**Substation inspection robot: product brief**

**Who and why**
- Railway power operators send people to read meters and look for hot joints in live substations. A small wheeled robot should patrol instead, finding its own way and using zoom and thermal cameras.
- We build 80 a year. Dealers commission and repair them on site, so fuses and battery must change with hand tools.

**Size and weight**
- At most 850 long, 550 wide and 1,050 mm high in any camera position.
- Turns round in a 1,000 mm aisle.
- At most 80 kg. Two people lift it; each handle takes 330 N.

**Driving**
- 1.2 m/s; climbs and holds on 15° ramps; crosses 50 mm steps.
- 6 hours per charge at 130 W average.

**Looking**
- Lenses at least 700 mm above ground when level.
- Aims all round and 90° up and down, at 130°/s.

**Surroundings**
- Indoors and outdoors, IP54, air up to 45 °C.
- Survives a person stepping on a bumper corner (750 N) and a 200 N push on a camera or the navigation sensor.

**Safety**
- Touches people or objects at 0.15 m/s at most.
- A stop button at least 600 mm above ground (IEC 60204-1).
- Can be pushed away when its main supply is dead.

**Existing charging dock**
- Three contacts, one above another at 36 mm pitch, the middle one 250 mm above ground and 124 mm left of the robot's centreline, seen from behind.
- Robot's contacts must reach 60 mm beyond its outline and push with 60 N.

**Cost**
- Factory cost below €15,000; part-specific tooling below €20,000 in all.

## Design

**What the brief asks of the structure**

I size the drive at the full 80 kg, or 785 N.
- Ramp: 785 × sin 15° × 0.155 m wheel radius = 31.5 N m, or 16 N m a side.
- Turning on the spot, with friction 0.6: 785 × 0.6 × 0.18 / 0.42 × 0.155 = 31 N m a side. This is the larger case.
- A person on a bumper corner can lift the rear wheels. The nearest front wheel then carries about 750 + 785 / 2 = 1,140 N; I take 1.2 kN.
- A 200 N push on a camera 124 mm from the pan axis gives 25 N m.

**Design decisions**

1. **Turn in the aisle by skidding.** A steered axle at 35° on the 360 mm wheelbase puts the rear axle's middle on a radius of 514 mm, already too wide. Fixed wheels driven by sides turn the robot about its middle, in a circle of about 880 mm. The price is tyre scrub and the torque above.

2. **One motor a side, not four.** Two more motors and reducers would add 6.7 kg and their cost. Each 300 W motor gives 0.95 × 40 × 0.85 = 32 N m, rated at 30, with 60 N m peak for turning. At 3,000 rpm the 310 mm tyre runs at 1.22 m/s. An 8 mm pitch belt, 30 wide, drives the rear axle. Each 20 mm axle of 42CrMo4 runs in two 6204 bearings 28 mm apart. The 1.2 kN wheel load, 14 mm outside the outer bearing, puts 1.8 kN on that bearing, which stands about 6.5 kN. There are no springs, so on rough ground a wheel can lift.

3. **A metal hull carries; a plastic skin only covers.** A moulded body would spend the tooling money on one part. The hull is folded from 4 mm 5052 aluminium with welded end walls. The orange deck is vacuum-formed ASA, about 3 mm thick. Pedestal and mast stand on spacers that pass through it to a welded frame, so the plastic carries little of their bolt load. Foam under both towers seals the deck and holds it down.

4. **Look past the navigation scanner.** The scanner needs a clear view ahead, so it stands on a front pedestal. The head sits behind on a mast, its tilt axis 774 mm up. The scanner's hood reaches 822 mm, above the lenses. A camera 124 mm to each side of the pan axis looks past the hood, which is 78 mm to each side. A higher mast would clear it altogether, but raises the centre of mass.

5. **Let the head hold itself.** Geared drives with brakes would be more efficient, but need two brakes and power to release them. I use a worm with a 3.6° lead angle and a 50-tooth bronze wheel on each axis. 0.13 N m × 44/16 × 50 × 0.28 = 5 N m, at 130°/s. The cameras' imbalance asks an estimated 1.1 N m on tilt; pan mainly has to accelerate the head. The 25 N m push puts 24.8 / 0.025 = 990 N on the mesh and the worm's bearings, which take 2 kN. The same push at lens height puts 950 N on the upper pan bearing, a 6908, which stands about 10 kN. The pan drive hangs inside the 120 mm square mast and leaves 5 mm to its wall.

6. **Pass cables through moving joints.** Pan turns endlessly, so supply and Ethernet pass an 18-way slip ring under its hollow spindle. Tilt turns only ±90°, so plain leads run through its 12 mm bore.

7. **Slow down before contact.** A soft bumper able to stop 1.2 m/s would lengthen the robot. Instead a low safety scanner watches the road. Its outer field reaches 2.5 m ahead and 2 m to each side. At 1.5 m/s² and 0.12 s delay, braking to 0.15 m/s takes 0.83 s and 0.64 m. A walker at 1.6 m/s comes 1.33 m nearer meanwhile, so a field of 1 m would be 1 m short. An inner field of 0.4 m closes the brakes. Switch strips on both bumpers can cushion only the low speed. Three stop buttons act through one safety relay; the pedestal's is 606 mm up. A separate small battery releases the brakes.

8. **Keep water out where people service it.** All leads between hull and lid meet at 12 sealed feed-throughs on a plate under a flush hatch. The plate stands on a rim 8 mm high. Lifting it opens the way to the fuses.

9. **Reach the dock without growing longer.** Fixed contacts would stand 60 mm outside the outline on patrol. A 100 N push rod moves three nickel-plated copper blades out by 100 mm, to 76 mm past the bumper. The slide stands beside the battery, which lifts out past it.

**How it is made at 80 a year**
- Hull, lid, bumpers, tray and brackets: laser-cut and folded 5052, with clinch nuts for most threads.
- Deck and end covers: vacuum formed, with sides leaning 8° and 5° for release. One tool forms both covers.
- Rims and turret: sand-cast A356, machined at seats, faces and holes, and on the rims between the spokes.
- Camera housings: one 6063 extrusion, turned end for end for left and right.
- Housings, axles, hubs and shafts: turned, with bearing seats that must align cut in one chucking.
- Scanner shells, speaker pods and radio box: sintered PA12, which needs no tool.
- Bought: motors, reducers, belts, worm wheels, slip ring, scanners, camera cores, push rod, 48 V 20 Ah battery, computer and drivers.

**Assembly and service**
1. Press nuts into hull and walls, weld, coat.
2. Fit axles in their housings, then pulleys, belts, reducers and guards.
3. Fit the charging slide and floor units; wire these before the loaded tray covers them.
4. Fit bumpers, covers and wheels, then lower the battery in.
5. Build the lid with deck, pedestal, mast and head; close it with six screws.
6. Plug the hull's leads under the connector plate and the lid's leads on top; close the hatch.

For fuses, open the hatch, pull the plugs on top of the plate, undo its eight screws and lift it. For the battery, unplug there, take off the head, undo the lid's six screws and lift it by its four handles. Then pull the battery's own plugs and undo four screws under the floor.

**Check against the brief**
The wider stance, the slip clutches and the other changes asked for below aren't yet in the model that follows, and hold up its release.
- Size: met; 772 × 492 mm of 850 × 550, 848 long with the contacts out, and about 950 of 1,050 mm high at the worst tilt, over the fill light's lead. Turning circle 880 mm in a 1,000 mm aisle: met.
- Mass: budgeted at 60 kg; adding up all parts gives an estimated 69 kg. Either meets 80 kg; to be weighed.
- Handles at 330 N: to be tested, chiefly the frame's ears behind them.
- Speed: 1.22 m/s against 1.2 where the scanner's outer field is clear, but 2 mm of tyre sag and wear use that up; the motors must be shown to run past 3,000 rpm. Ramp: drive torque met, 16 of 30 N m a side, and the brakes hold 0.65 × 40 = 26 N m a side; braking downhill, their 2 × 26 / 0.155 = 335 N tip the robot if its centre of mass lies above 677 × cos 15° × 0.18 / 335 = 0.35 m; that height has to be worked out before the test.
- 50 mm step: to be tested. The lowest point, the drain plug, clears the ground by 73 mm.
- Running time: 960 Wh × 0.85 / 130 W = 6.3 h against 6, but the 0.85 is a guess, so this isn't shown. An aged battery's usable charge has to be measured; under 780 Wh, a larger pack is needed.
- Lens height: met, 790 mm or more against 700. Aim: met, with endless pan and 90° of tilt each way. Its speed: met, 3,000 / 137.5 × 6 = 131°/s against 130. The scanner hides part of each camera's level view near straight ahead; the robot must turn to see there. Whether that will do is a question for the buyer, still open.
- IP54 and 45 °C: to be tested. Tray and belt guards lead heat into the hull's walls.
- Bumper at 750 N: missed. A foot on its corner, 170 mm ahead of the front axle, gives 750 × 0.17 = 128 N m, but 69 kg midway between the wheels resists 677 × 0.18 = 122 N m, so the robot tips forward. The bumper's strength: to be tested. I estimate 1.5 mm of sag and 190 MPa in the end wall, about its yield, which welding lowers nearby. A backing plate behind the bumper's screws has to be sized before the test.
- 200 N on a camera: missed. At 790 mm it gives 158 N m against the same 122 N m lengthways and 677 × 0.21 = 142 N m sideways: the braked robot falls over. Wheels further apart both ways, a lower head and ballast low in the hull must keep it upright, also with a person on a bumper; the sizes have to be worked out within the brief's outline, aisle and 80 kg, and the scanner will hide more. The head's drive: to be tested through the camera's middle, missed at its front end. With no slip clutch, a push through the camera's middle takes the bronze wheel to its estimated limit. One on its front end, about 150 mm from the tilt axis, gives 30 N m and goes past it. Each worm wheel needs a slip clutch, set above the drive's 5.5 N m and well under that limit. How one fits between the 25 mm shaft and the teeth's 48 mm root has to be worked out, and whether the tilt's stop pins hold a push that turns the cameras as far as them. A label on the mast, not yet in the model, is to forbid moving the robot by its head. 200 N on the scanner: its mount to be tested; the robot tips both ways here too, with 164 N m at the hood's top. Without ballast, that asks for wheels 2 × 164 / 677 = 0.48 m apart, and makes the robot wider than 550 mm.
- Contact at 0.15 m/s: to be tested for people and objects that the scanner sees in time. While the robot slows, it and a walker come 0.64 + 1.33 = 1.97 m nearer, which the outer field's 2.5 m covers. Missed for someone who runs in, or steps out close ahead from behind something that the map doesn't mark: the robot can still meet them faster. Only 0.15 m/s everywhere would rule that out; the buyer has yet to be asked. The low scanner sees nothing beside the wheels, so the robot stays slow for 1 m after the field clears. The drivers also hold 0.15 m/s at blind corners, which the dealer marks in the map; patrols take longer, as an aisle's walls keep it slow too. In reverse, and at ramps where the low scanner's inner field is muted, the speed limit does the work. When it turns on the spot, the corners swing about twice as fast as the wheels run. In turns of less than 2 m radius the drivers therefore hold the wheels to 0.15 × 210 / 440 = 0.07 m/s. Missed for the head: at 130°/s its cameras' corners, 0.23 m from the pan axis, swing at 0.52 m/s. Near people, it may move only while the robot stands, one axis at a time and at 37°/s at most.
- Stop button height: 606 mm against 600 on new tyres; their sag and wear have to be measured, and if they take more than 6 mm the button must go higher. Pushing with a dead supply: provided by the release battery; to be tested.
- Dock: height and pitch met, 250 mm up and 36 mm apart. Sideways position missed: the slide's middle is 124 mm to the left, but the blades' tips stand at its edge, 136 mm to the left. The blades must be cranked back by 12 mm. Reach met, 76 mm against 60. Force: 100 N rated, less the friction of three wiper seals; to be tested.
- Hand-tool service: met, but the battery is a long job because the lid comes off.
- Cost: neither the €15,000 a robot nor the €20,000 for tooling is shown; both need suppliers' quotes before release. Folded sheet, formed skins, sand castings, printed shells and two wheel drives instead of four serve it.

design.py (build123d, millimetres) builds the pieces and their assembly, and ends with product, the parts list, where each made piece names the folder of its shop programs. Its other words: bodies: what moves as one, the first standing still; joins: how the copies of a body hold; joints: a tree, each at 0 in the pose drawn; stops: copies that meet at the end of a range; couples: gears, screws, belts and cables; rolls: how it runs on the floor; cables: drawn only; order: each copy with the way it comes from, and how far; show: about six seconds of the product at work; along: threaded on before the wire is fixed; yearly: how many are made in a year; spec: the ratings, loads, sizes and flows of such a product; drives: what moves each axis; tools: tool points with their payload. Part 1 of 6:

FILE: design.py
"""Wheeled substation inspection robot: skid-steer chassis, laser scanner, pan-tilt head with zoom and thermal cameras."""
import math
from functools import cache

from build123d import *


# ---- Wheels and their drives
TYRE_D, TYRE_W, TRACK, WHEELBASE = 310, 62, 420, 360
AXLE_Z = TYRE_D / 2
RIM_D, RIM_SEAT_D, RIM_WALL = 240, 228, 3.5
RIM_IN, RIM_OUT = 16, 68  # lengths along an axle count from the hull's outer face
SPOKES, SPOKE_IN, SPOKE_OUT = 10, 62, 94
WHEEL_PCD, WHEEL_PILOT, HUB_WINDOW_PCD, HUB_WINDOW_D = 80, 50, 73, 20
AXLE_D, COLLAR_D, STUB_D = 20, 25, 18  # DIN 625 bearing 6204, DIN 3760 seal
AXLE_BEARINGS, AXLE_BEARING_D, AXLE_BEARING_W = (-11, 17), 47, 14
COLLAR_FROM, HUB_FROM, HUB_FACE, HUB_TO = 31, 46, 58, 67
AXLE_END, STUB_END, AXLE_THREAD = -62, -119, 20
STUB_THREAD, STUB_RING_D, PLUG_FLANGE = 16, 26, 3  # an end screw and a plug clamp each reducer against a spacer
AXLE_KEYS = {"hub": (56, 18), "pulley": (-44, 32), "stub": (-98, 32)}  # middle and length
KEY_W, KEY_SHAFT, KEY_HUB = 6, 3.5, 2.8  # DIN 6885 key 6 x 6, for shafts over 17 to 22
LARGE_KEY = (8, 7, 4, 3.3)  # DIN 6885 key 8 x 7, for shafts over 22 to 30: width, height, depth in shaft and in hub
SNUG, SLIDING = 0.01, 0.03  # a bearing's interference at its pressed ring and its play at the other, and a keyed hub's bore over the shaft's size
HOUSING_PILOT, HOUSING_PCD, HOUSING_FLANGE = 56, 76, 10
GROOVE_D, GROOVE_W, GROOVE_DEEP = 62, 3, 1.5  # for an O-ring 60 x 2 under the flange
DRIVE_TEETH, DRIVE_PITCH, BELT_W, BELT_X = 30, 8, 30, 138.5  # HTD 8M belt
IDLER_D, IDLER_Z, IDLER_TRAVEL = 60, 123, 12
REDUCER_X, REDUCER_W, REDUCER_S, REDUCER_NOSE, REDUCER_HOLES = 71, 66, 70, 76, 54
DRIVE_RATIO, MOTOR_S, MOTOR_PCD = 40, 60, 70
BRACKET_T, BRACKET_FOOT = 4, [(x, y) for x in (-18, -44) for y in (-18, 18)]
TORQUE_T, TORQUE_PIN, TORQUE_EYE, TORQUE_SLEEVE = 5, (100, -49), 22, (12, 14)  # the torque arm's pin, behind and under the axle

# ---- Hull
HULL_X, HULL_Y, HULL_Z, HULL_TOP, HULL_T, LIP = 172, 252, 80, 326, 4, 30
WALL_T, WELD_GAP, RELIEF = 3, 0.5, 1.5  # end walls and top plate
END_Y, FLOOR = HULL_Y + WALL_T, HULL_Z + HULL_T
GASKET_T, GASKET_IN, GASKET_OUT, LID_GAP = 5, 10, 12, 3.5  # the foam's width inside and outside the screws; spacers stop its squeeze at 30%
SPACER_D, SPACER_HOLE, FOAM_HOLE = 14, 15, 13.5  # a spacer stands on 95 mm2 round a clinch nut's hole, and passes freely through the deck; foam closes on it
LID_Z = HULL_TOP + LID_GAP
LID_TOP = LID_Z + WALL_T
LID_X, LID_Y, LID_REAR_X = 152, 237, 40
LID_PILLAR, LID_PILLAR_H = (7, 12), (60, 94)  # bore and outside; height at the sides and at the rear
GROMMET_HOLE, EDGE_GROMMET, PANEL_GROMMET, KEY_GROMMET, REAR_GROMMET = 20, (60, 112), (-126, 280), (-30, 280), (126, 280)  # across and high
HULL_VENT, DRAIN, VENT_HOLE = (20, 296), (0, 237), 12.2  # in the rear wall, and in the floor
BUMPER_TOP, BUMPER_X, BUMPER_KNEE, BUMPER_TAB = 150, 234, 120, 28
BUMPER_MID, BUMPER_TIP, EDGE_T = 115, 103, 16  # ahead of the end wall
TYRE_R, TYRE_GAP = 27, 4  # the wings follow the tyres' shoulders too closely for a finger
RIB_X, RIB_T, BUMPER_FOOT, BUMPER_NOTCH = 138, 4, HULL_Z, (220, 20)  # a rib under each wing, and a beam behind the tabs; beside the ribs the flange reaches down to the floor's edge
BESIDE_RIB, DRIVER_HOLE = 13, 8
UPPER_SCREWS = [(s * (RIB_X + BESIDE_RIB), 133) for s in (1, -1)]  # close under the apron and near the hull's sides, they hold a load on a wing
BUMPER_SCREWS, EDGE_LEAD, EDGE_HOLE = [(x + u, 116) for x in (-RIB_X, RIB_X) for u in (-BESIDE_RIB, BESIDE_RIB)] + UPPER_SCREWS, 133, 8
LOW_SCANNER, LOW_SCANNER_Y, LOW_SCANNER_HOLES = (50, 67), -36, [(-18, 0), (18, 0)]  # it hangs under the front apron, and looks 95 above the road
COVER_Z, COVER_H, COVER_POST, COVER_FACE, COVER_R, COVER_GAP = 240, 170, 50, 148, 12, 0.5
COVER_T, DECK_T = 3.15, 3.05  # what the formed sheets thin to
COVER_DEEP = COVER_POST + COVER_T
COVER_POSTS = [(x, z) for x in (-80, 80) for z in (184, 296)]
BUTTON, FRONT_STOP, COVER_STOP_DEEP = (-126, 298), (-126, 262), 28
REAR_STOP = (0, 290)
RELEASE_BUTTON, KEY_SWITCH, SERVICE_SOCKET, REAR_SONARS = (114, 222), (-30, 222), (56, 222), [(-76, 262), (76, 262)]  # seen from behind

# ---- Deck
DECK_Z, DECK_TOP, DECK_R, DECK_LEAN = 328, 438, 18, 8
DECK_PLAN = [(-55, -308), (55, -308), (146, -300), (186, -250), (186, 250)]  # the lower edge, front to right side
DECK_SLOPES = [(386, 44), (386, 44), (390, 50), (398, 60)]  # height of each facet's crease, and its run to the top
PORT_R, PORT_Z, PORT_X = 16, 386, (-122, -66, 0, 66, 122)
SIDE_SONAR_Y, SIDE_SONAR_Z = 76, 374
HANDLE_Y, HANDLE_Z, HANDLE_BOW, HANDLE_PITCH, HANDLE_FOOT, HANDLE_HIGH = 172, 372, 100, 120, 3, 20
FINGER_WAY, FINGER_DEEP, CUP_T = (82, 42, 10), 20, 1.5  # the recess behind each handle, in which fingers close round it
HANDLE_SPACER = (12, 3.5)  # takes each handle screw's force past the deck's wall
ANTENNA, ANTENNA_HOLE = (-76, 238), 12.5  # left of the mast, where it sees what the mast hides from the radio box
HEADLIGHT_W, HEADLIGHT_H, HEADLIGHT_Z = 72, 22, 347
HEADLIGHT_PLAY = 0.4  # the lamp lies on its window's sill, and adhesive fills this room above and beside it
VENT_X, VENT_Y, VENT_L, VENT_W, VENT_DEEP = 144, (-165, 65), 38, 12, 38
LID_SIDE, LID_REAR = [(x, y) for y in VENT_Y for x in (-LID_X, LID_X)], [(x, LID_Y) for x in (-LID_REAR_X, LID_REAR_X)]  # a key reaches the side screws through the vents
FRAME_TOP, FRAME_T, FRAME_Y, FRAME_X, FRAME_FOOT, FRAME_EDGE = DECK_TOP - DECK_T, 4, 241, 102, 130, 163
EAR_FROM, EAR_TOP = 101, 382

# ---- Service hatch, flush in the deck between the towers, over a sealed connector plate in the lid
HATCH_Y, HATCH, HATCH_GAP, HATCH_WINDOW = -58, (184, 160, 12), 0.5, (160, 136, 24)  # outlines: width, length, corner radius
HATCH_SCREWS = [(x, y) for x in (-82, 82) for y in (-70, 70)]
COAMING, COAMING_WAY, COAMING_T = (150, 126, 20), (122, 98, 6), 8
COAMING_SCREWS = [(x, y) for x in (-64, 64) for y in (-52, 52)] + [(-68, 0), (68, 0), (0, -56), (0, 56)]
COUPLER_PITCH, COUPLER_HOLE, COUPLER_NOSE, COUPLER_TAIL, PLUG_L = 30, 16.2, 8, 20, 38
COUPLER_ROWS = [("scanner link", "speakers", "stop", "fields"), ("thermal link", "deck", "pedestal", "radio link"), ("head", "pan encoder", "zoom link", "pan motor")]
COUPLERS = {name: (COUPLER_PITCH * (k - 1.5), COUPLER_PITCH * (n - 1)) for n, row in enumerate(COUPLER_ROWS) for k, name in enumerate(row)}

# ---- Pedestal and scanner
PEDESTAL_Y, PEDESTAL_W, PEDESTAL_L, PEDESTAL_H, TUBE_T, TUBE_R = -192, 134, 96, 193, 3, 10
PEDESTAL_BOLTS, PEDESTAL_FOOT_T, PEDESTAL_WAY = [(x, y) for x in (-45, 45) for y in (-25, 25)], 6, 50
PEDESTAL_SPACER, FOOT_GASKET_T = 9, 8  # it stands on spacers, and only foam bears on the deck: squeezed 26%, or 38% where the deck is 4 thick
LAMP_Z, LAMP_D, LAMP_HOLE = 131, 56, 22.5  # heights count from the pedestal's foot
STOP_BUTTON = (-26, 162)  # on the pedestal's back, over 600 above the ground as in IEC 60204-1
POD_Z, POD_D, POD_H, POD_SCREWS, POD_WAY = 89, 76, 48, 31, 20
SEAL_T, SEAL_GAP, RIVET_NUT = 4, 2.8, (7, 1)  # foam, free and squeezed; a rivet nut's hole and head
CRADLE_Z, CHEEK_SCREW_Z, CHEEK_SCREWS = PEDESTAL_H + SEAL_GAP, 148, (-20, 20)
SCANNER_W, SCANNER_H, SCANNER_NOSE, SCANNER_SHOULDER, SCANNER_SPLIT, SCANNER_BACK, SHELL_T = 148, 169, -93, -58, -13, 29, 3
WINDOW_W, WINDOW_FROM, WINDOW_TO = 130, 65, 158
SCANNER_HOLES, SCANNER_SIDE, SCANNER_REAR = [(x, y) for x in (-40, 40) for y in (-28, 12)], (-30, 30), (40, 30)

# ---- Mast and radio box
MAST_Y, MAST_S, HEAD_Z, FLANGE_D, FLANGE_T, FLANGE_PCD = 122, 120, 598, 188, 8, 156
RUBBER_T, RUBBER_GAP = 1, 0.8  # a flat gasket, free and squeezed
PAD_W, PAD_L, FOOT_T = 208, 188, 5
MAST_SPACER, PAD_T = 13, 14  # it stands on spacers, and the pad is foam: squeezed 29%, or 36% where the deck is 4 thick
MAST_BOLTS = [(x, y) for x in (-55, 55) for y in (-82, 82)]
MAST_Z = FRAME_TOP + MAST_SPACER + FOOT_T
MAST_H = HEAD_Z - RUBBER_GAP - FLANGE_T - MAST_Z
BOX_X, BOX_Y, BOX_Z, BOX_LID_T = (66, 148), (-4, 136), (37, 83), 3  # from the middle of the mast's foot
BOX_VENT = (126, BOX_Y[0], 60)
STEM_X, STEM_Y, STEM_SCREWS = (68, 104), (22, 72), [(94, 34), (94, 60)]
STEM_CABLE, STEM_WAY, STEM_BUSH = (81, 47), 18, 22  # its bush passes an M12 or RJ45 plug
BOX_SCREWS = [(x, y) for x in (BOX_X[0] + 7, BOX_X[1] - 7) for y in (BOX_Y[0] + 7, BOX_Y[1] - 7)]

# ---- Head
TILT_Z, NECK_D, NECK_H, NECK_TOP = 774, 124, 44, 92
TURRET_R, TURRET_W, TURRET_FOOT, TURRET_WALL, TURRET_BORE, TURRET_FLOOR = 80, 104, 50, 6, 136, 10
TURRET_DOWN = TILT_Z - HEAD_Z - NECK_TOP
TURRET_VENT, TURRET_LEAD_IN = (-20, 26), (1, 30)  # the vent's y, and its way down the flank; width and angle of the O-rings' lead-in
NECK_GROOVE = 74  # for an O-ring 72 x 2 under the turret
PLATE_D, PLATE_PCD, PLATE_SPIGOT, PLATE_T = 156, 146, 7, 13
PLATE_IN = TURRET_W / 2 - PLATE_SPIGOT
PAN_BEARINGS, SPINDLE_D, SPINDLE_PCD, SPINDLE_FLANGE = (5, 43), 40, 60, (79, 86)  # DIN 625 bearing 6908
SHAFT_D, SHAFT_BORE, SHAFT_END, SHAFT_WIRE, WIRE_HOLE = 25, 12, 85, -15, 11  # DIN 625 bearing 6905
KEYED_BORE, HUB_SEAT_D = SHAFT_D + SLIDING, 22  # the shaft's ends are thinner: each hub stops on a shoulder, and bearings and seals pass the keyways
STOP_PIN_R, STOP_PIN_ANGLE, STOP_DOG = 30, 105, 20  # each hub's long set screw meets a pin at 95 degrees of tilt
STOP_PIN_HOLE = 4.97  # an undersize reamer, so that every pin is tight
MODULE, WHEEL_TEETH, WHEEL_W, WHEEL_HUB, WORM_D, BACKLASH = 1, 50, 10, 16, 16, 0.05
WORM_OFF, LEAD = (MODULE * WHEEL_TEETH + WORM_D) / 2, math.pi * MODULE
WORM_THREAD, WORM_BLOCK, WORM_END, WORM_BEARING_W, SHIM_T = 12, 26, 47, 6, 0.2  # from the worm's middle
WORM_SHOULDER = WORM_BLOCK - SHIM_T - WORM_BEARING_W
BLOCK_Y, BLOCK_UNDER, WORM_SEAT, WORM_LEAD_IN = (-52, -21), -13, 19 + SNUG, 0.5
BLOCK_SCREWS, BLOCK_DOWELS = ([(x, -47.5) for x in (-span, span)] for span in (6, 14))
BLOCK_END_SCREWS, DOWEL_D, DOWEL_IN = [(7.5, -14.5), (-12, 8)], 5, 7  # ISO 2338 pins in H7 holes
SERVO_OFF, SERVO_D, SERVO_PCD, SERVO_TEETH, WORM_TEETH = 48.17, 38, 28, 16, 44  # GT2 belt of 79 teeth
POSTS, POST_H, SLIP_PCD = [(-22, 30), (22, 30)], 25, 35
DRIVE_THREADS, PLATE_THREAD, END_THREAD, CAP_THREAD = [(BLOCK_SCREWS, 4, 8), (POSTS, 3, 7.5)], 8, 6.5, 9  # depths of blind threads
TILT = 4.5 * 360 / WHEEL_TEETH  # the cameras look up by this angle
CAMERA_S, CAMERA_R, CAMERA_T, CAMERA_UP, CAMERA_OUT, CAP_T = 92, 18, 2.5, 16, 124, 8
ZOOM, THERMAL = (-129, 115), (-99, 115)  # ends of each tube along the view
CAMERA_PAD = 6  # the walls under the camera and the hub
CAP_SPIGOT, CAP_SPIGOT_H, GLASS_T, CAP_SINK = 79.6, 3, 3, 3.2
CAP_SCREWS = [(x, y) for x in (-36.5, 36.5) for y in (-36.5, 36.5)]
HUB_SCREWS, HUB_PILOT = [(-26, 0), (0, 26), (26, 0)], 34
ZOOM_WINDOW, THERMAL_WINDOW, THERMAL_UP, MIC_DOWN, MIC_D = 70, 48, 14, -26, 9.7
CAP_HOLLOW, GLASS_PLAY, GLASS_LAND, CAP_COUNTERBORE = (72, 2), 0.2, 5, 6
GLASS_BED, HEATER_D, HEATER_T = 1, 58, 0.3  # the zoom window lies on a silicone ring, and carries a clear heating film
RAIL_Z, RAIL_T, RAIL_FIX, RAIL_CAMERA = 44, 6, (-38, 12), (-22, 36)
SHIELD_T, SHIELD_GAP, VISOR, SHIELD_SCREWS, BRIDGE_SCREWS = 1.5, 3, 26, (-80, 95), (-30, 30)
BRIDGE_FOOT, BRIDGE_UP = CAMERA_UP + CAMERA_S / 2 + SHIELD_GAP + SHIELD_T, 84
LIGHT_SCREWS = [(x, z) for x in (-30, 30) for z in (-24, 24)]
WIPER_DOWN, WIPER_SWING, WIPER_SCREWS, WIPER_CABLE, WIPER_WAY = -59, 56, (86, 109), 98, 5.5
ARM_T, ARM_W, ARM_UP, ARM_KNEE, ARM_DIP, ARM_FREE = 0.5, 10, 8, 14, 4, 3  # a leaf spring; it is bent 3 degrees further than it sits, and presses with 1 N
BLADE_MID, BLADE_L = 57, 54

# ---- Inside the hull
BATTERY, BATTERY_Y, BATTERY_HOLES = (212, 168, 161), 138, [(x, y) for x in (-80, 80) for y in (-60, 60)]
TRAY_Z, TRAY_T, TRAY_X, TRAY_Y = 204, 2, 136, (-220, 38)
GUARD_X, GUARD_Y, GUARD_TOP, GUARD_SCREWS = 110, 222, 226, [(y, 216) for y in (-190, 0, 190)]
TRAY_FIX, TRAY_NOTCH, RELEASE = [(x, y) for x in (-118, 118) for y in (-207, 28)], (96, 15), (-138, 130)
COMPUTER, RELAY, DRIVERS, POWER_BOARD = (-45, -140), (88, -145), [(96, -34), (-96, -34)], (0, -35)  # on the tray
COMPUTER_HOLES, PAIR = [(x, y) for x in (-60, 60) for y in (-38, 38)], [(0, -20), (0, 20)]
POWER_BOARD_SIZE, POWER_BOARD_HOLES = (104, 92), [(x, y) for x in (-47, 47) for y in (-41, 41)]
HEAD_BOARD_R, HEAD_BOARD_FROM, BOARD_T, BOARD_POST = 64, 16, 1.6, 10
POWER_PLUGS = {"supply": (32, -38), "pedestal": (14, -38), "deck": (-6, -38), "computer": (-28, -38), "panel": (-45, 0), "rear": (-45, -20), "pan motor": (45, 0),
               "head": (-33, 38), "pan encoder": (-16, 38), "rod": (0, 38), "inertial": (14, 38), "relay": (31, 38)}
HEAD_PLUGS = {"supply": (-47, 23), "data": (-30, 21), "motor": (-36, 39), "encoder": (48, 22), "thermal": (-8, 55), "zoom": (8, 55)}
CONTACTOR, CONVERTER, IMU = (0, -60), (0, -150), (0, 8)  # on the floor
CHARGER_X, CHARGER_Z, STROKE, GUIDE_X, GUIDE_D, GUIDE_L, GUIDE_BLOCK = 124, 250, 100, 36, 14, 176, (110, 40, 38)  # upright beside the battery, which lifts out past it
CARRIER, CARRIER_Y, GUIDE_SEAT, BLADE_T, BLADE_SCREWS = (104, 32, 40), 302, 14, 2, [(-12, -10), (12, -10)]
TERMINAL, LUG_T, LUG_ROOM, LUG_ROOM_Y, LUG_DEEP = (0, -7), 0.8, 18, -3, 16  # each lead's lug is bolted to its blade, in a pocket of the carrier
ROD_D, SEAL_WALL, SEAL_L = 12, 4, 5  # wiper seals of rod and guide tubes
GUIDE_BORE, GUIDE_GRIP, ROD_WAY, ROD_SPIGOT, LEAD_WAY, BLOCK_R, GUIDE_WALL = GUIDE_D + 0.2, GUIDE_D - 0.1, 13, (9, 16.4), 9, 4, 2
ACTUATOR_HOLES = [(x, y) for x in (-14, 14) for y in (-14, 14)]
GUIDE_SPACER_D, GUIDE_SPACER_HOLE, GUIDE_SPACER_MOUTH, GUIDE_WASHER = 8, 8.1, 9, (4.3, 12, 1)  # spacers take the screws' force past the block, and ISO 7093 washers keep it on them
GUIDE_GASKET_T, GUIDE_GAP = 3, 2  # foam, free and squeezed
GUIDE_SPACER_L = GUIDE_GAP + GUIDE_BLOCK[2]

PITCH = {3: 0.5, 4: 0.7, 5: 0.8, 6: 1, 8: 1.25, 12: 1.5}  # ISO metric threads; M12 is the fine thread of cable glands
CLEAR = {3: 3.4, 4: 4.5, 5: 5.5, 6: 6.6, 8: 9}
COUNTERSINK = 2.25  # times the thread, for ISO 10642 heads
PILOT, PILOT_DEEP = 2.3, 10  # for tapping screws 2.9 x 9.5
BONDED, BONDED_T = {4: (4.5, 5.4, 7), 5: (5.7, 7, 9), 6: (6.7, 8.25, 11)}, 1  # bonded seals under screw heads: lip's bore, ring's bore, outside; thickness
CLINCH = {5: (6.4, 8.7, 2), 6: (8.7, 11, 4)}  # self-clinching nuts: hole, body, height
UP, DOWN, RIGHT, LEFT, FRONT, BACK = (0, 0, 1), (0, 0, -1), (1, 0, 0), (-1, 0, 0), (0, -1, 0), (0, 1, 0)
ON_BASE, FROM_TOP = (Align.CENTER, Align.CENTER, Align.MIN), (Align.CENTER, Align.CENTER, Align.MAX)
CUT = Mode.SUBTRACT


# ---- Features that many pieces share
def circle_of(d, count, start=0):
    """Points on a bolt circle."""
    return [(d / 2 * math.cos(a), d / 2 * math.sin(a)) for a in (math.radians(start + 360 * k / count) for k in range(count))]


WHEEL_BOLTS, HOUSING_BOLTS, SPINDLE_BOLTS, SERVO_SCREWS = (circle_of(d, 4, 45) for d in (WHEEL_PCD, HOUSING_PCD, SPINDLE_PCD, SERVO_PCD))
PLATE_SCREWS, HEAD_BOLTS, SLIP_SCREWS = circle_of(PLATE_PCD, 6, 30), circle_of(FLANGE_PCD, 4), circle_of(SLIP_PCD, 3, 90)


def level(points, z, shift=(0, 0)):
    return [(x + shift[0], y + shift[1], z) for x, y in points]


def spots(points, way):
    """A place at each point, with its z along the way."""
    return [Plane(p, z_dir=way).location for p in points]


def rod(d, z0, z1, at=((0, 0),), mode=Mode.ADD):
    with Locations(*level(at, z0)):
        Cylinder(d / 2, z1 - z0, align=ON_BASE, mode=mode)


def slab(xs, ys, zs, r=0, mode=Mode.ADD):
    """A block between two values on each axis, with upright edges of radius r."""
    outline = rounded([(xs[0], ys[0], r), (xs[1], ys[0], r), (xs[1], ys[1], r), (xs[0], ys[1], r)])
    extrude(Pos(0, 0, zs[0]) * outline, zs[1] - zs[0], dir=UP, mode=mode)


def about(size, middle=0):
    return middle - size / 2, middle + size / 2


def drill(points, way, d, depth):
    """Holes into the face that looks along the way."""
    with Locations(*spots(points, way)):
        Cylinder(d / 2, depth, align=FROM_TOP, mode=CUT)


def tap(points, way, m, depth):
    """Blind threads, with the tap drill's hole beyond them."""
    drill(points, way, m, depth)
    drill(points, way, round(m - PITCH[m], 1), depth + 2 * PITCH[m])


def countersink(points, way, m, depth):
    """Holes for ISO 10642 screws."""
    with Locations(*spots(points, way)):
        CounterSinkHole(CLEAR[m] / 2, COUNTERSINK * m / 2, depth, 90)


def rounded(points):
    """A polygon; a third number is that corner's radius."""
    with BuildSketch() as shape:
        Polygon(*[p[:2] for p in points], align=None)
        for x, y, r in (p for p in points if len(p) > 2 and p[2]):
            fillet(shape.vertices().sort_by_distance((x, y, 0))[0], r)
    return shape.sketch


def chamfered(profile):
    """The corners of a turned profile (r, z); a third number is a chamfer."""
    corners = []
    for before, p, after in zip(profile[-1:] + profile[:-1], profile, profile[1:] + profile[:1]):
        ends = [Vector(p[:2]) + (Vector(q[:2]) - Vector(p[:2])).normalized() * p[2] for q in (before, after)] if len(p) > 2 else [Vector(p)]
        corners += [(e.X, e.Y) for e in ends]
    return corners


def turned(profile):
    revolve(Plane.XZ * rounded(chamfered(profile)), Axis.Z)


def ring(inner, outer, z0, z1, edge=0.3):
    return [(inner / 2, z0, edge), (outer / 2, z0, edge), (outer / 2, z1, edge), (inner / 2, z1, edge)]


def strip(path, t, r):
    """The section of bent sheet, which lies on the left of the path; r is the inner bend radius."""
    points, near, far = [Vector(p) for p in path], [], []
    ways = [(b - a).normalized() for a, b in zip(points, points[1:])]
    for p, a, b in zip(points, ways[:1] + ways, ways + ways[-1:]):
        q, turn = p + Vector(-a.Y - b.Y, a.X + b.X) * (t / (1 + a.dot(b))), a.cross(b).Z
        radii = (0, 0) if abs(turn) < 1e-9 else (r + t, r) if turn > 0 else (r, r + t)
        near.append((p.X, p.Y, radii[0]))
        far.append((q.X, q.Y, radii[1]))
    return rounded(near + far[::-1])


def mirrored(path):
    return [(-x, *rest) for x, *rest in path[::-1]]


def bent(path, t, r, plane, span):
    """Bent sheet of that section on the plane, over a span along its normal."""
    extrude(plane.offset(span[0]) * strip(path, t, r), span[1] - span[0], dir=plane.z_dir)


ALONG_Y = Plane((0, 0, 0), x_dir=RIGHT, z_dir=FRONT)  # x and z, seen from the front
ALONG_X = Plane.YZ


def key_size(d):
    """Width, height, depth in the shaft and depth in the hub of the DIN 6885 key for that shaft."""
    return (KEY_W, KEY_W, KEY_SHAFT, KEY_HUB) if d <= 22 else LARGE_KEY


def key_seat(d, middle, way=RIGHT):
    return Plane(Vector(way) * (d / 2 - key_size(d)[2]) + Vector(0, 0, middle), x_dir=UP, z_dir=way).location


def keyway(d, middle, length, way=RIGHT):
    """A closed keyway in a shaft along z."""
    wide, high, *_ = key_size(d)
    extrude(key_seat(d, middle, way) * slot(length, wide), high, mode=CUT)


def slot(length, width):
    with BuildSketch() as shape:
        SlotOverall(length, width)
    return shape.sketch


def faceted(planes, r, t):
    """A formed shell of wall t: the room behind all the planes, with every outer edge rounded to r."""
    with BuildPart() as core:
        Box(2000, 2000, 2000)
        for plane in planes:
            split(bisect_by=plane.offset(-r), keep=Keep.BOTTOM)
    return core.part.solid().offset_3d([], r, kind=Kind.ARC), core.part.solid().offset_3d([], r - t, kind=Kind.ARC)


# ---- Hull
def hull_nuts():
    """The clinch nuts of each face, and the way that it looks."""
    return [(level(LID_SIDE, HULL_TOP), UP)] + [([(s * HULL_X, y + u, AXLE_Z + v) for y in about(WHEELBASE) for u, v in HOUSING_BOLTS], (s, 0, 0)) for s in (1, -1)]


@cache
def make_hull():
    with BuildPart() as hull:
        side = [(HULL_X, HULL_Z), (HULL_X, HULL_TOP), (HULL_X - LIP, HULL_TOP)]
        bent(mirrored(side) + side, HULL_T, HULL_T, ALONG_Y, (-HULL_Y, HULL_Y))
        for s in (1, -1):
            for y in about(WHEELBASE):
                drill([(s * HULL_X, y, AXLE_Z)], (s, 0, 0), HOUSING_PILOT + 0.3, HULL_T)
            extrude(Plane((s * HULL_X, 0, IDLER_Z), x_dir=UP, z_dir=(-s, 0, 0)) * slot(CLEAR[8] + IDLER_TRAVEL, CLEAR[8]), HULL_T, mode=CUT)  # sets the belt's tension
            drill([(s * HULL_X, y, z) for y, z in GUARD_SCREWS], (s, 0, 0), CLEAR[5], HULL_T)
        for points, way in hull_nuts():
            drill(points, way, CLINCH[6][0], HULL_T)
        drill(level(BRACKET_BOLTS + BATTERY_SCREWS, FLOOR), UP, CLEAR[6], HULL_T)
        drill(level([DRAIN], FLOOR), UP, 12, HULL_T)
        drill(level(UNIT_SCREWS, FLOOR), UP, 4.2, HULL_T)  # close, so that a seal's lip lies on the floor
    return hull.part


TORQUE_X = REDUCER_X + (REDUCER_W + TORQUE_T) / 2
BRACKET_X, BRACKET_Y, PIN_Z = TORQUE_X - TORQUE_SLEEVE[1] / 2, TORQUE_PIN[0] - WHEELBASE / 2, AXLE_Z + TORQUE_PIN[1] - FLOOR
BRACKET_BOLTS = [(s * (BRACKET_X + x), BRACKET_Y + y) for s in (1, -1) for x, y in BRACKET_FOOT]
UNIT_SCREWS = [p[:2] for unit in (CONTACTOR, CONVERTER, IMU) for p in level(PAIR, 0, unit)]
BATTERY_SCREWS, UNDER_HULL = [p[:2] for p in level(BATTERY_HOLES, 0, (0, BATTERY_Y))], HULL_Z - BONDED_T


def end_wall(rear):
    """The wall's outer face is y = 0, and the hull lies behind it."""
    inner, neck = HULL_X - LIP - WELD_GAP, HULL_TOP - 2 * WALL_T
    with BuildPart() as wall:
        bent([(LIP, HULL_TOP), (0, HULL_TOP), (0, neck - 1)], WALL_T, WALL_T, ALONG_X, (-inner, inner))
        ear = [(HULL_X, HULL_Z, 2 * HULL_T), (HULL_X, HULL_TOP, 2 * HULL_T), (inner + RELIEF, HULL_TOP), (inner + RELIEF, neck - 1)]  # the weld fills the relief beside the flange
        extrude(ALONG_Y * rounded(ear + mirrored(ear)), WALL_T, dir=BACK)
        for points, d in ((BUMPER_SCREWS, CLINCH[6][0]), (COVER_POSTS, CLINCH[5][0]), ([EDGE_GROMMET] + ([KEY_GROMMET, REAR_GROMMET] if rear else [PANEL_GROMMET]), GROMMET_HOLE)):
            drill([(x, 0, z) for x, z in points], FRONT, d, WALL_T)
        if rear:
            drill([(x, END_Y - y, HULL_TOP) for x, y in LID_REAR], UP, CLINCH[6][0], WALL_T)
            drill([(-CHARGER_X, 0, CHARGER_Z + z) for z in BLADES], FRONT, GUIDE_D + 1, WALL_T)
            drill([(HULL_VENT[0], 0, HULL_VENT[1])], FRONT, VENT_HOLE, WALL_T)
            drill([(x - CHARGER_X, 0, CHARGER_Z + z) for x, z in ACTUATOR_HOLES], FRONT, CLEAR[4], WALL_T)
    return wall.part


@cache
def make_front_wall():
    return end_wall(False)


@cache
def make_rear_wall():
    return end_wall(True)


LID_SCREWS = LID_SIDE + LID_REAR


@cache
def make_hull_gasket():
    with BuildPart() as gasket:
        slab(about(2 * (LID_X + GASKET_OUT)), about(2 * (LID_Y + GASKET_OUT)), (0, GASKET_T), 14)
        slab(about(2 * (LID_X - GASKET_IN)), about(2 * (LID_Y - GASKET_IN)), (0, GASKET_T), 5, CUT)
        rod(SPACER_D, 0, GASKET_T, LID_SCREWS, CUT)
    return gasket.part


@cache
def make_top_plate():
    """Its ends are folded up, so that they lie flat on the gasket."""
    end = HULL_Y + 4
    with BuildPart() as top:
        slab(about(2 * HULL_X - 8), about(2 * HULL_Y - 6), (0, WALL_T), 14)
        bent([(-end, 18), (-end, 0), (end, 0), (end, 18)], WALL_T, WALL_T, ALONG_X, about(2 * FRAME_FOOT))
        rod(CLEAR[6], 0, WALL_T, LID_SCREWS, CUT)
        extrude(Pos(0, HATCH_Y) * plate(*COAMING_WAY), WALL_T, mode=CUT)
    return top.part


def coaming_ring(t, holes):
    extrude(plate(*COAMING), t)
    extrude(plate(*COAMING_WAY), t, mode=CUT)
    rod(holes, 0, t, COAMING_SCREWS, CUT)


@cache
def make_coaming():
    """Welded tight all round the lid's only opening, which it lifts out of the water; the top plate shuts its threads from below."""
    with BuildPart() as coaming:
        coaming_ring(COAMING_T, 5)
    return coaming.part


@cache
def make_coaming_gasket():
    with BuildPart() as gasket:
        coaming_ring(RUBBER_T, CLEAR[5])
    return gasket.part


@cache
def make_connector_plate():
    """Every lead between hull and lid is plugged on to it from each side; it comes out through the hatch, and lays the fuses open."""
    with BuildPart() as panel:
        extrude(plate(*COAMING), WALL_T)
        rod(CLEAR[5], 0, WALL_T, COAMING_SCREWS, CUT)
        rod(COUPLER_HOLE, 0, WALL_T, COUPLERS.values(), CUT)
    return panel.part


@cache
def make_hatch():
    with BuildPart() as hatch:
        extrude(plate(*HATCH), WALL_T)
        rod(CLEAR[5], 0, WALL_T, HATCH_SCREWS, CUT)
    return hatch.part


def lid_pillar(high):
    """Welded to the lid: it leads a screw to its nut, and brings the head up to the deck's opening."""
    with BuildPart() as pillar:
        rod(LID_PILLAR[1], 0, high)
        rod(LID_PILLAR[0], 0, high, mode=CUT)
    return pillar.part


@cache
def make_lid_pillar():
    return lid_pillar(LID_PILLAR_H[0])


@cache
def make_rear_lid_pillar():
    return lid_pillar(LID_PILLAR_H[1])


BUMPER_LINE = [(-BUMPER_X, -BUMPER_TIP), (-BUMPER_KNEE, -BUMPER_MID), (BUMPER_KNEE, -BUMPER_MID), (BUMPER_X, -BUMPER_TIP)]


@cache
def make_bumper():
    """An apron with a flange on the end wall (y = 0) and three tabs for the switch strip; its top is z = 0."""
    bend, root, drop = 2 * WALL_T, HULL_X - 12, BUMPER_TOP - BUMPER_FOOT
    with BuildPart() as bumper:
        bent([(0, -drop), (0, 0), (-bend - 1, 0)], WALL_T, WALL_T, ALONG_X, (-root, root))
        tread, wall = END_Y - (WHEELBASE + TYRE_D) / 2, (TRACK - TYRE_W) / 2
        side = [(BUMPER_KNEE, bend + 1 - BUMPER_MID), (BUMPER_X - 1, bend + 1 - BUMPER_TIP), (BUMPER_X - 1, tread - 1, 2), (TRACK / 2, tread - 1), (TRACK / 2, tread + TYRE_R),
                (wall - TYRE_GAP, tread + TYRE_R), (root, -bend - 1)]
        extrude(rounded(side + mirrored(side)), WALL_T, dir=DOWN)
        for s in (1, -1):
            slab(about(TYRE_W + 2 * TYRE_GAP, s * TRACK / 2), (tread - TYRE_GAP, 0), (-WALL_T, 0), TYRE_R + TYRE_GAP, CUT)
        for a, b in zip(BUMPER_LINE, BUMPER_LINE[1:]):
            run = Vector(b) - Vector(a)
            plane = Plane(a, x_dir=Vector(-run.Y, run.X), z_dir=run)
            bent([(bend + 3, 0), (0, 0), (0, -BUMPER_TAB)], WALL_T, WALL_T, plane, (3, run.length - 3))
        drill([(x, 0, z - BUMPER_TOP) for x, z in BUMPER_SCREWS], BACK, CLEAR[6], WALL_T)
        extrude(Pos(0, 0, -BUMPER_NOTCH[1] - drop) * (ALONG_Y * plate(BUMPER_NOTCH[0], 2 * drop, 10)), WALL_T, dir=FRONT, mode=CUT)
        drill([(EDGE_GROMMET[0], -BUMPER_MID, EDGE_LEAD - BUMPER_TOP)], FRONT, EDGE_HOLE, WALL_T)
        driver_holes()
        rod(CLEAR[4], -WALL_T, 0, [(x, y + LOW_SCANNER_Y) for x, y in LOW_SCANNER_HOLES], CUT)
    return bumper.part


WING = math.atan2(BUMPER_MID - BUMPER_TIP, BUMPER_X - BUMPER_KNEE)


def behind_wing(x, by):
    """The point at x that lies so far behind the outer face of a wing's tab."""
    return x, (x - BUMPER_KNEE) * math.tan(WING) + by / math.cos(WING) - BUMPER_MID


def driver_holes():
    """Square through tab and beam, in line with the upper screws; the switch strip covers them."""
    for s, (x, z) in zip((1, -1), UPPER_SCREWS):
        with Locations(*spots([(x, behind_wing(abs(x), WALL_T)[1], z - BUMPER_TOP)], (s * math.sin(WING), -math.cos(WING), 0))):
            Cylinder(DRIVER_HOLE / 2, 2 * (WALL_T + RIB_T), mode=CUT)


@cache
def make_bumper_beam():
    """Welded behind the three tabs: it carries the wings' moment across both knees, and backs the switch strip there."""
    side = [behind_wing(x, WALL_T) for x in (BUMPER_KNEE - WALL_T * math.tan(WING / 2), BUMPER_X - 8)]
    with BuildPart() as beam:
        bent(mirrored(side) + side, RIB_T, RIB_T, Plane.XY, (-BUMPER_TAB, -2 * WALL_T))
        drill([(EDGE_GROMMET[0], WALL_T - BUMPER_MID, EDGE_LEAD - BUMPER_TOP)], FRONT, EDGE_HOLE, RIB_T)
        driver_holes()
    return beam.part


@cache
def make_bumper_rib():
    """Welded to flange, apron and beam; x is the bumper's y, and y its z."""
    nose, foot = behind_wing(RIB_X + RIB_T / 2, WALL_T + RIB_T)[1], BUMPER_FOOT - BUMPER_TOP
    with BuildPart() as rib:
        extrude(rounded([(-WALL_T, foot), (-WALL_T, -2 * WALL_T), (-2 * WALL_T, -WALL_T), (nose, -WALL_T), (nose, -BUMPER_TAB), (-4 * WALL_T, foot, 5)]), RIB_T, dir=UP)
    return rib.part


@cache
def make_safety_edge():
    with BuildPart() as edge:
        extrude(Pos(0, 0, 1) * strip(BUMPER_LINE[::-1], EDGE_T, 2), BUMPER_TAB + 2, dir=DOWN)
        fillet([e for e in edge.edges().filter_by(Axis.Z, reverse=True) if e.center().Y < -BUMPER_MID - 5], 9)
    return edge.part


@cache
def make_edge_bush():
    """Split, and pushed in from behind once the strip's lead has passed tab and beam."""
    r, deep = EDGE_HOLE / 2 + 0.35, WALL_T + RIB_T - 0.5
    with BuildPart() as bush:
        turned([(1.5, -deep), (r, -deep, 0.5), (r, 0), (r + 2, 0), (r + 2, 1.5), (1.5, 1.5)])
    return bush.part


@cache
def cover_skins():
    """Outside and inside of an end cover, which opens toward z = 0 and has its face at z = COVER_DEEP."""
    draft, half = math.tan(math.radians(5)), HULL_X - 1
    planes = [Plane((0, 0, COVER_DEEP), z_dir=UP), Plane((0, 0, -40), z_dir=DOWN)]
    for s in (1, -1):
        planes += [Plane((s * half, 0, 0), z_dir=(s, 0, draft)), Plane((0, s * COVER_H / 2, 0), z_dir=(0, s, draft)), Plane((s * COVER_FACE, 0, COVER_DEEP), z_dir=(s, 0, 0.8))]
    return faceted(planes, COVER_R, COVER_T)


def cover_holes(*panel):
    """Each size of hole in a cover's face, with its points."""
    return [(d, [(x, z - COVER_Z, COVER_DEEP) for x, z in points]) for d, points in ((CLEAR[5], COVER_POSTS), *panel)]


FRONT_COVER_HOLES = cover_holes((16.2, [FRONT_STOP]), (19.2, [BUTTON]))
REAR_COVER_HOLES = cover_holes((16.2, [SERVICE_SOCKET, REAR_STOP]), (18.5, REAR_SONARS), (22.3, [RELEASE_BUTTON, KEY_SWITCH]))


def charger_window():
    return Pos(-CHARGER_X, CHARGER_Z - COVER_Z, COVER_DEEP) * plate(CARRIER[1] + 4, CARRIER[0] + 4, BLOCK_R + 2)


def cover(holes, window=None):
    with BuildPart() as shell:
        add(cover_skins()[0])
        add(cover_skins()[1], mode=CUT)
        split(bisect_by=Plane.XY.offset(COVER_GAP))
        for d, points in holes:
            drill(points, UP, d, COVER_T)
        if window:
            extrude(window, COVER_T + 1, dir=DOWN, mode=CUT)
    return shell.part


@cache
def make_front_cover():
    return cover(FRONT_COVER_HOLES)


@cache
def make_rear_cover():
    return cover(REAR_COVER_HOLES, charger_window())


# ---- Deck
LEAN = math.tan(math.radians(DECK_LEAN))


@cache
def deck_skins():
    """Outside and inside of the deck: a leaning band and a slope over each side of its plan. The rear mirrors the front."""
    planes = {"top": Plane((0, 0, DECK_TOP), z_dir=UP), "open": Plane((0, 0, DECK_Z - 40), z_dir=DOWN)}
    for a, b, (crease, run) in zip(DECK_PLAN, DECK_PLAN[1:], DECK_SLOPES):
        for sx, sy in ((1, 1), (-1, 1), (1, -1), (-1, -1)):
            out = Vector(sx * (b[1] - a[1]), sy * (a[0] - b[0])).normalized()
            foot = Vector(sx * b[0], sy * b[1], DECK_Z)
            knee = foot + (Vector(UP) - out * LEAN) * (crease - DECK_Z)
            planes["band", round(out.X, 3), round(out.Y, 3)] = Plane(foot, z_dir=out + Vector(0, 0, LEAN))
            planes["slope", round(out.X, 3), round(out.Y, 3)] = Plane(knee, z_dir=out + Vector(0, 0, run / (DECK_TOP - crease)))
    return faceted(planes.values(), DECK_R, DECK_T)


def on_deck_side(s, y, z):
    return Plane((s * (DECK_PLAN[-1][0] - (z - DECK_Z) * LEAN), y, z), x_dir=BACK, z_dir=(s, 0, LEAN)).location


def deck_front(x, z):
    """y of the front band."""
    (x0, y0), (x1, y1) = DECK_PLAN[1:3]
    return y0 + max(abs(x) - x0, 0) * (y1 - y0) / (x1 - x0) + (z - DECK_Z) * LEAN


def arch(r):
    """A sonar port: half round over a flat sill."""
    with BuildSketch() as shape:
        Circle(r)
        Rectangle(2 * r, 2 * r, align=(Align.CENTER, Align.MAX), mode=CUT)
        fillet(shape.vertices(), 4.1)
    return shape.sketch


SIDE_SONARS = [on_deck_side(s, y, SIDE_SONAR_Z) for s in (1, -1) for y in about(2 * SIDE_SONAR_Y)]
HANDLES = [on_deck_side(s, y, HANDLE_Z) for s in (1, -1) for y in about(2 * HANDLE_Y)]
HANDLE_FEET = [at * Pos(x, 0, 0) for at in HANDLES for x in about(HANDLE_PITCH)]
DECK_SIDE_HOLES = [(SIDE_SONARS, 18.5), (HANDLE_FEET, HANDLE_SPACER[0] + 0.5)]
DECK_BOLTS = level(PEDESTAL_BOLTS, DECK_TOP, (0, PEDESTAL_Y)) + level(MAST_BOLTS, DECK_TOP, (0, MAST_Y))
DECK_WAYS = [(level([STEM_CABLE], DECK_TOP, (0, MAST_Y)), STEM_WAY), ([(0, PEDESTAL_Y, DECK_TOP)], 40), ([(0, MAST_Y, DECK_TOP)], 80)]
DECK_HOLES = [(DECK_BOLTS, SPACER_HOLE), (level(LID_REAR, DECK_TOP), 14), (level([ANTENNA], DECK_TOP), ANTENNA_HOLE), *DECK_WAYS]


def deck_openings():
    """The sonar ports and the headlight's window, each with its depth from the deck's front."""
    front = DECK_PLAN[0][1]
    window = plate(HEADLIGHT_W + HEADLIGHT_PLAY, HEADLIGHT_H + HEADLIGHT_PLAY, 5)
    return [(Pos(x, front, PORT_Z) * (ALONG_Y * arch(PORT_R)), 34) for x in PORT_X] + [(Pos(0, front, HEADLIGHT_Z + HEADLIGHT_PLAY / 2) * (ALONG_Y * window), 10)]


def deck_vents():
    return [Pos(x, y, DECK_TOP) * slot(VENT_L, VENT_W) for x in about(2 * VENT_X) for y in VENT_Y]


def hatch_opening():
    w, length, r = HATCH
    return Pos(0, HATCH_Y, DECK_TOP) * plate(w + 2 * HATCH_GAP, length + 2 * HATCH_GAP, r + HATCH_GAP)


def finger_way(grown=0):
    w, h, r = FINGER_WAY
    return plate(w + 2 * grown, h + 2 * grown, r + grown)


def finger_ways(s):
    return [Pos(s * DECK_PLAN[-1][0], y, HANDLE_Z) * (ALONG_X * finger_way()) for y in about(2 * HANDLE_Y)]


@cache
def make_deck():
    with BuildPart() as deck:
        add(deck_skins()[0])
        add(deck_skins()[1], mode=CUT)
        split(bisect_by=Plane.XY.offset(DECK_Z))
        for opening, depth in deck_openings():
            extrude(opening, depth, dir=BACK, mode=CUT)
        for vent in deck_vents():
            extrude(vent, VENT_DEEP, dir=DOWN, mode=CUT)
        extrude(hatch_opening(), DECK_T, dir=DOWN, mode=CUT)
        for s in (1, -1):
            for opening in finger_ways(s):
                extrude(opening, FINGER_DEEP, dir=(-s, 0, 0), mode=CUT)
        for places, d in DECK_SIDE_HOLES:
            with Locations(*places):
                Cylinder(d / 2, 4 * DECK_T, mode=CUT)
        for points, d in DECK_HOLES:
            drill(points, UP, d, DECK_T)
    return deck.part


def plate(w, h, r):
    with BuildSketch() as shape:
        RectangleRounded(w, h, r)
    return shape.sketch


@cache
def make_deck_frame():
    """A hat section on the top plate. It carries pedestal and mast, and four ears behind the deck's wall take the handles."""
    def behind_deck(z):
        return DECK_PLAN[-1][0] - (z - DECK_Z) * LEAN - DECK_T * math.hypot(1, LEAN), z

    crown, foot = (FRAME_X, FRAME_TOP - FRAME_T), (FRAME_FOOT, LID_TOP)
    side, ear = [crown, foot, (FRAME_EDGE, LID_TOP)], [(FRAME_EDGE, LID_TOP), behind_deck(LID_TOP), behind_deck(EAR_TOP)]
    with BuildPart() as frame:
        bent(mirrored(side) + side, FRAME_T, FRAME_T, ALONG_Y, about(2 * FRAME_Y))
        for path in (ear, mirrored(ear)):
            for span in ((EAR_FROM, FRAME_Y), (-FRAME_Y, -EAR_FROM)):
                bent(path, FRAME_T, FRAME_T, ALONG_Y, span)
        for s in (1, -1):  # windows in the legs
            for y, length in ((-192, 50), (-SIDE_SONAR_Y, 110), (SIDE_SONAR_Y, 110), (192, 50)):
                middle, out = (s * (crown[0] + foot[0]) / 2, y, (crown[1] + foot[1]) / 2), (s * (crown[1] - foot[1]), 0, foot[0] - crown[0])
                extrude(Plane(middle, x_dir=BACK, z_dir=out) * plate(length, 56, 14), FRAME_T, mode=CUT)
        extrude(Pos(0, HATCH_Y, FRAME_TOP) * plate(*HATCH_WINDOW), FRAME_T, dir=DOWN, mode=CUT)
        drill(level(HATCH_SCREWS, FRAME_TOP, (0, HATCH_Y)), UP, CLINCH[5][0], FRAME_T)
        slab((ANTENNA[0] - 13, LID_REAR_X + 10), (LID_Y - 11, LID_Y + 20), (crown[1], FRAME_TOP), 8, CUT)  # for the antenna's nut and the lid's rear screws
        for points, d in ((DECK_BOLTS, CLINCH[6][0]), *DECK_WAYS):
            drill(points, UP, d, DECK_T + FRAME_T)
        drill(level(LID_SIDE, LID_TOP + FRAME_T), UP, CLEAR[6], FRAME_T)
        for at in HANDLES:
            extrude(at * finger_way(1), -DECK_T - FRAME_T - 1, mode=CUT)
        with Locations(*HANDLE_FEET):
            Cylinder(CLINCH[5][0] / 2, DECK_T + FRAME_T + 1, align=FROM_TOP, mode=CUT)
    return frame.part

@cache
def make_finger_cup():
    """Lines the recess behind a handle; y is up, and its rim lies on the deck's leaning wall."""
    wall = Plane((0, 0, 0), x_dir=RIGHT, z_dir=(0, LEAN, 1))
    with BuildPart() as cup:
        extrude(finger_way(-0.1), FINGER_DEEP, both=True)
        split(bisect_by=wall, keep=Keep.BOTTOM)
        extrude(wall * finger_way(CUP_T), 1)
        extrude(finger_way(-CUP_T), FINGER_DEEP - CUP_T, both=True, mode=CUT)
    return cup.part


@cache
def make_sonar_pod():
    """A horn that fills a port; its sill is z = 0 and its mouth follows the deck's slope."""
    crease, run = DECK_SLOPES[0]
    with BuildPart() as pod:
        extrude(Pos(0, 0, 0.05) * (ALONG_Y * arch(PORT_R - 0.1)), 30, dir=BACK)
        split(bisect_by=Plane((0, 0, 1.5), z_dir=(0, -1, run / (DECK_TOP - crease))), keep=Keep.BOTTOM)
        drill([(0, 0, 7.6)], FRONT, 12.2, 24)
        drill([(0, 0, 7.6)], FRONT, 6, 30)
    return pod.part


# ---- Axles and wheels
AXLE_SEAT = (AXLE_BEARING_D + SNUG) / 2  # H7: the axle slides in with both bearings on it
HOUSING = [(20.5, -14, 0.5), (HOUSING_PILOT / 2, -14, 1), (HOUSING_PILOT / 2, 0), (45, 0, 0.5), (45, HOUSING_FLANGE, 1), (29, HOUSING_FLANGE), (29, 44, 1), (AXLE_SEAT, 44, 0.8),
           (AXLE_SEAT, COLLAR_FROM + 1.85), (24.75, COLLAR_FROM + 1.85), (24.75, COLLAR_FROM), (AXLE_SEAT, COLLAR_FROM),
           (AXLE_SEAT, AXLE_BEARINGS[0]), (20.5, AXLE_BEARINGS[0])]  # DIN 472 groove


def ring_groove(d, z):
    """For an O-ring in a flat face, from z upward."""
    revolve(Plane.XZ * rounded([p[:2] for p in ring(*about(2 * GROOVE_W, d), z, z + GROOVE_DEEP)]), Axis.Z, mode=CUT)


@cache
def make_bearing_housing():
    with BuildPart() as housing:
        turned(HOUSING)
        rod(CLEAR[6], 0, HOUSING_FLANGE, HOUSING_BOLTS, CUT)
        ring_groove(GROOVE_D, 0)
    return housing.part


AXLE_SPACER = ring(AXLE_D + 0.2, 26, 0, AXLE_BEARINGS[1] - AXLE_BEARINGS[0] - AXLE_BEARING_W)  # between the inner rings


@cache
def make_axle_spacer():
    with BuildPart() as spacer:
        turned(AXLE_SPACER)
    return spacer.part


def groove(d, floor, z0, z1):
    """A circlip's groove in a profile that runs up along a shaft."""
    return [(d / 2, z0), (floor / 2, z0), (floor / 2, z1), (d / 2, z1)]


def axle_profile(stub):
    r, seat, end = (AXLE_D + SNUG) / 2, AXLE_D / 2 - 0.01, HUB_TO - 1
    inner = [(0, STUB_END), (STUB_D / 2 - 0.01, STUB_END, 1), (STUB_D / 2 - 0.01, AXLE_END)] if stub else [(0, AXLE_END)]
    return inner + [(seat, AXLE_END, 0.3 if stub else 0.6), *groove(2 * seat, 19, AXLE_BEARINGS[0] - 1.3, AXLE_BEARINGS[0])[:3], (r, AXLE_BEARINGS[0]), (r, COLLAR_FROM), (COLLAR_D / 2, COLLAR_FROM, 0.8),
                    (COLLAR_D / 2, HUB_FROM, 0.5), (seat, HUB_FROM), (seat, end, 1), (0, end)]  # DIN 471 groove


def axle(stub):
    with BuildPart() as shaft:
        turned(axle_profile(stub))
        tap([(0, 0, HUB_TO - 1)], UP, 8, AXLE_THREAD)
        keyway(AXLE_D, *AXLE_KEYS["hub"])
        keyway(AXLE_D, *AXLE_KEYS["pulley"])
        if stub:
            keyway(STUB_D, *AXLE_KEYS["stub"])
            tap([(0, 0, STUB_END)], DOWN, 6, STUB_THREAD)
    return shaft.part


@cache
def make_front_axle():
    return axle(True)


@cache
def make_rear_axle():
    return axle(False)


SLEEVE_FROM, SLEEVE_TO = about(REDUCER_W, REDUCER_X - HULL_X)  # the reducer's hollow output, along the axle
STUB_SPACER = ring(STUB_D + 0.1, STUB_RING_D, 0, AXLE_END - SLEEVE_TO, 0.1)
PLUG_END = STUB_END - SLEEVE_FROM - 0.5  # short of the stub, so that the screw's force goes through the output
REDUCER_PLUG = [(CLEAR[6] / 2, -PLUG_FLANGE), (STUB_RING_D / 2, -PLUG_FLANGE, 0.5), (STUB_RING_D / 2, 0, 0.3), (STUB_D / 2 - 0.05, 0), (STUB_D / 2 - 0.05, PLUG_END, 1), (CLEAR[6] / 2, PLUG_END)]


@cache
def make_stub_spacer():
    """Between the front axle's shoulder and the reducer's output."""
    with BuildPart() as spacer:
        turned(STUB_SPACER)
    return spacer.part


@cache
def make_reducer_plug():
    """Its flange bears on the inner end of the reducer's output; its spigot centres it and backs the flange."""
    with BuildPart() as plug:
        turned(REDUCER_PLUG)
    return plug.part


def hub_keyway(d, z0, z1, turn=0):
    wide, *_, deep = key_size(d)
    extrude(Pos(0, 0, z0) * Rot(0, 0, turn) * rounded([(0, -wide / 2), (d / 2 + deep, -wide / 2), (d / 2 + deep, wide / 2), (0, wide / 2)]), z1 - z0, dir=UP, mode=CUT)


HUB_WINDOWS = circle_of(HUB_WINDOW_PCD, 4)
WHEEL_HUB_PROFILE = [(AXLE_D / 2, HUB_FROM, 0.5), (49, HUB_FROM, 1), (49, HUB_FACE, 0.5),
                     (WHEEL_PILOT / 2 - 0.05, HUB_FACE), (WHEEL_PILOT / 2 - 0.05, HUB_TO, 1), (AXLE_D / 2, HUB_TO, 0.5)]


@cache
def make_wheel_hub():
    with BuildPart() as hub:
        turned(WHEEL_HUB_PROFILE)
        hub_keyway(AXLE_D, HUB_FROM, HUB_TO)
        rod(8, HUB_FROM, HUB_FACE, WHEEL_BOLTS, CUT)
        rod(HUB_WINDOW_D, HUB_FROM, HUB_FACE, HUB_WINDOWS, CUT)
    return hub.part


DISC_T, HUB_SEAT, RIM_BORE = 8, 52, RIM_SEAT_D / 2 - RIM_WALL
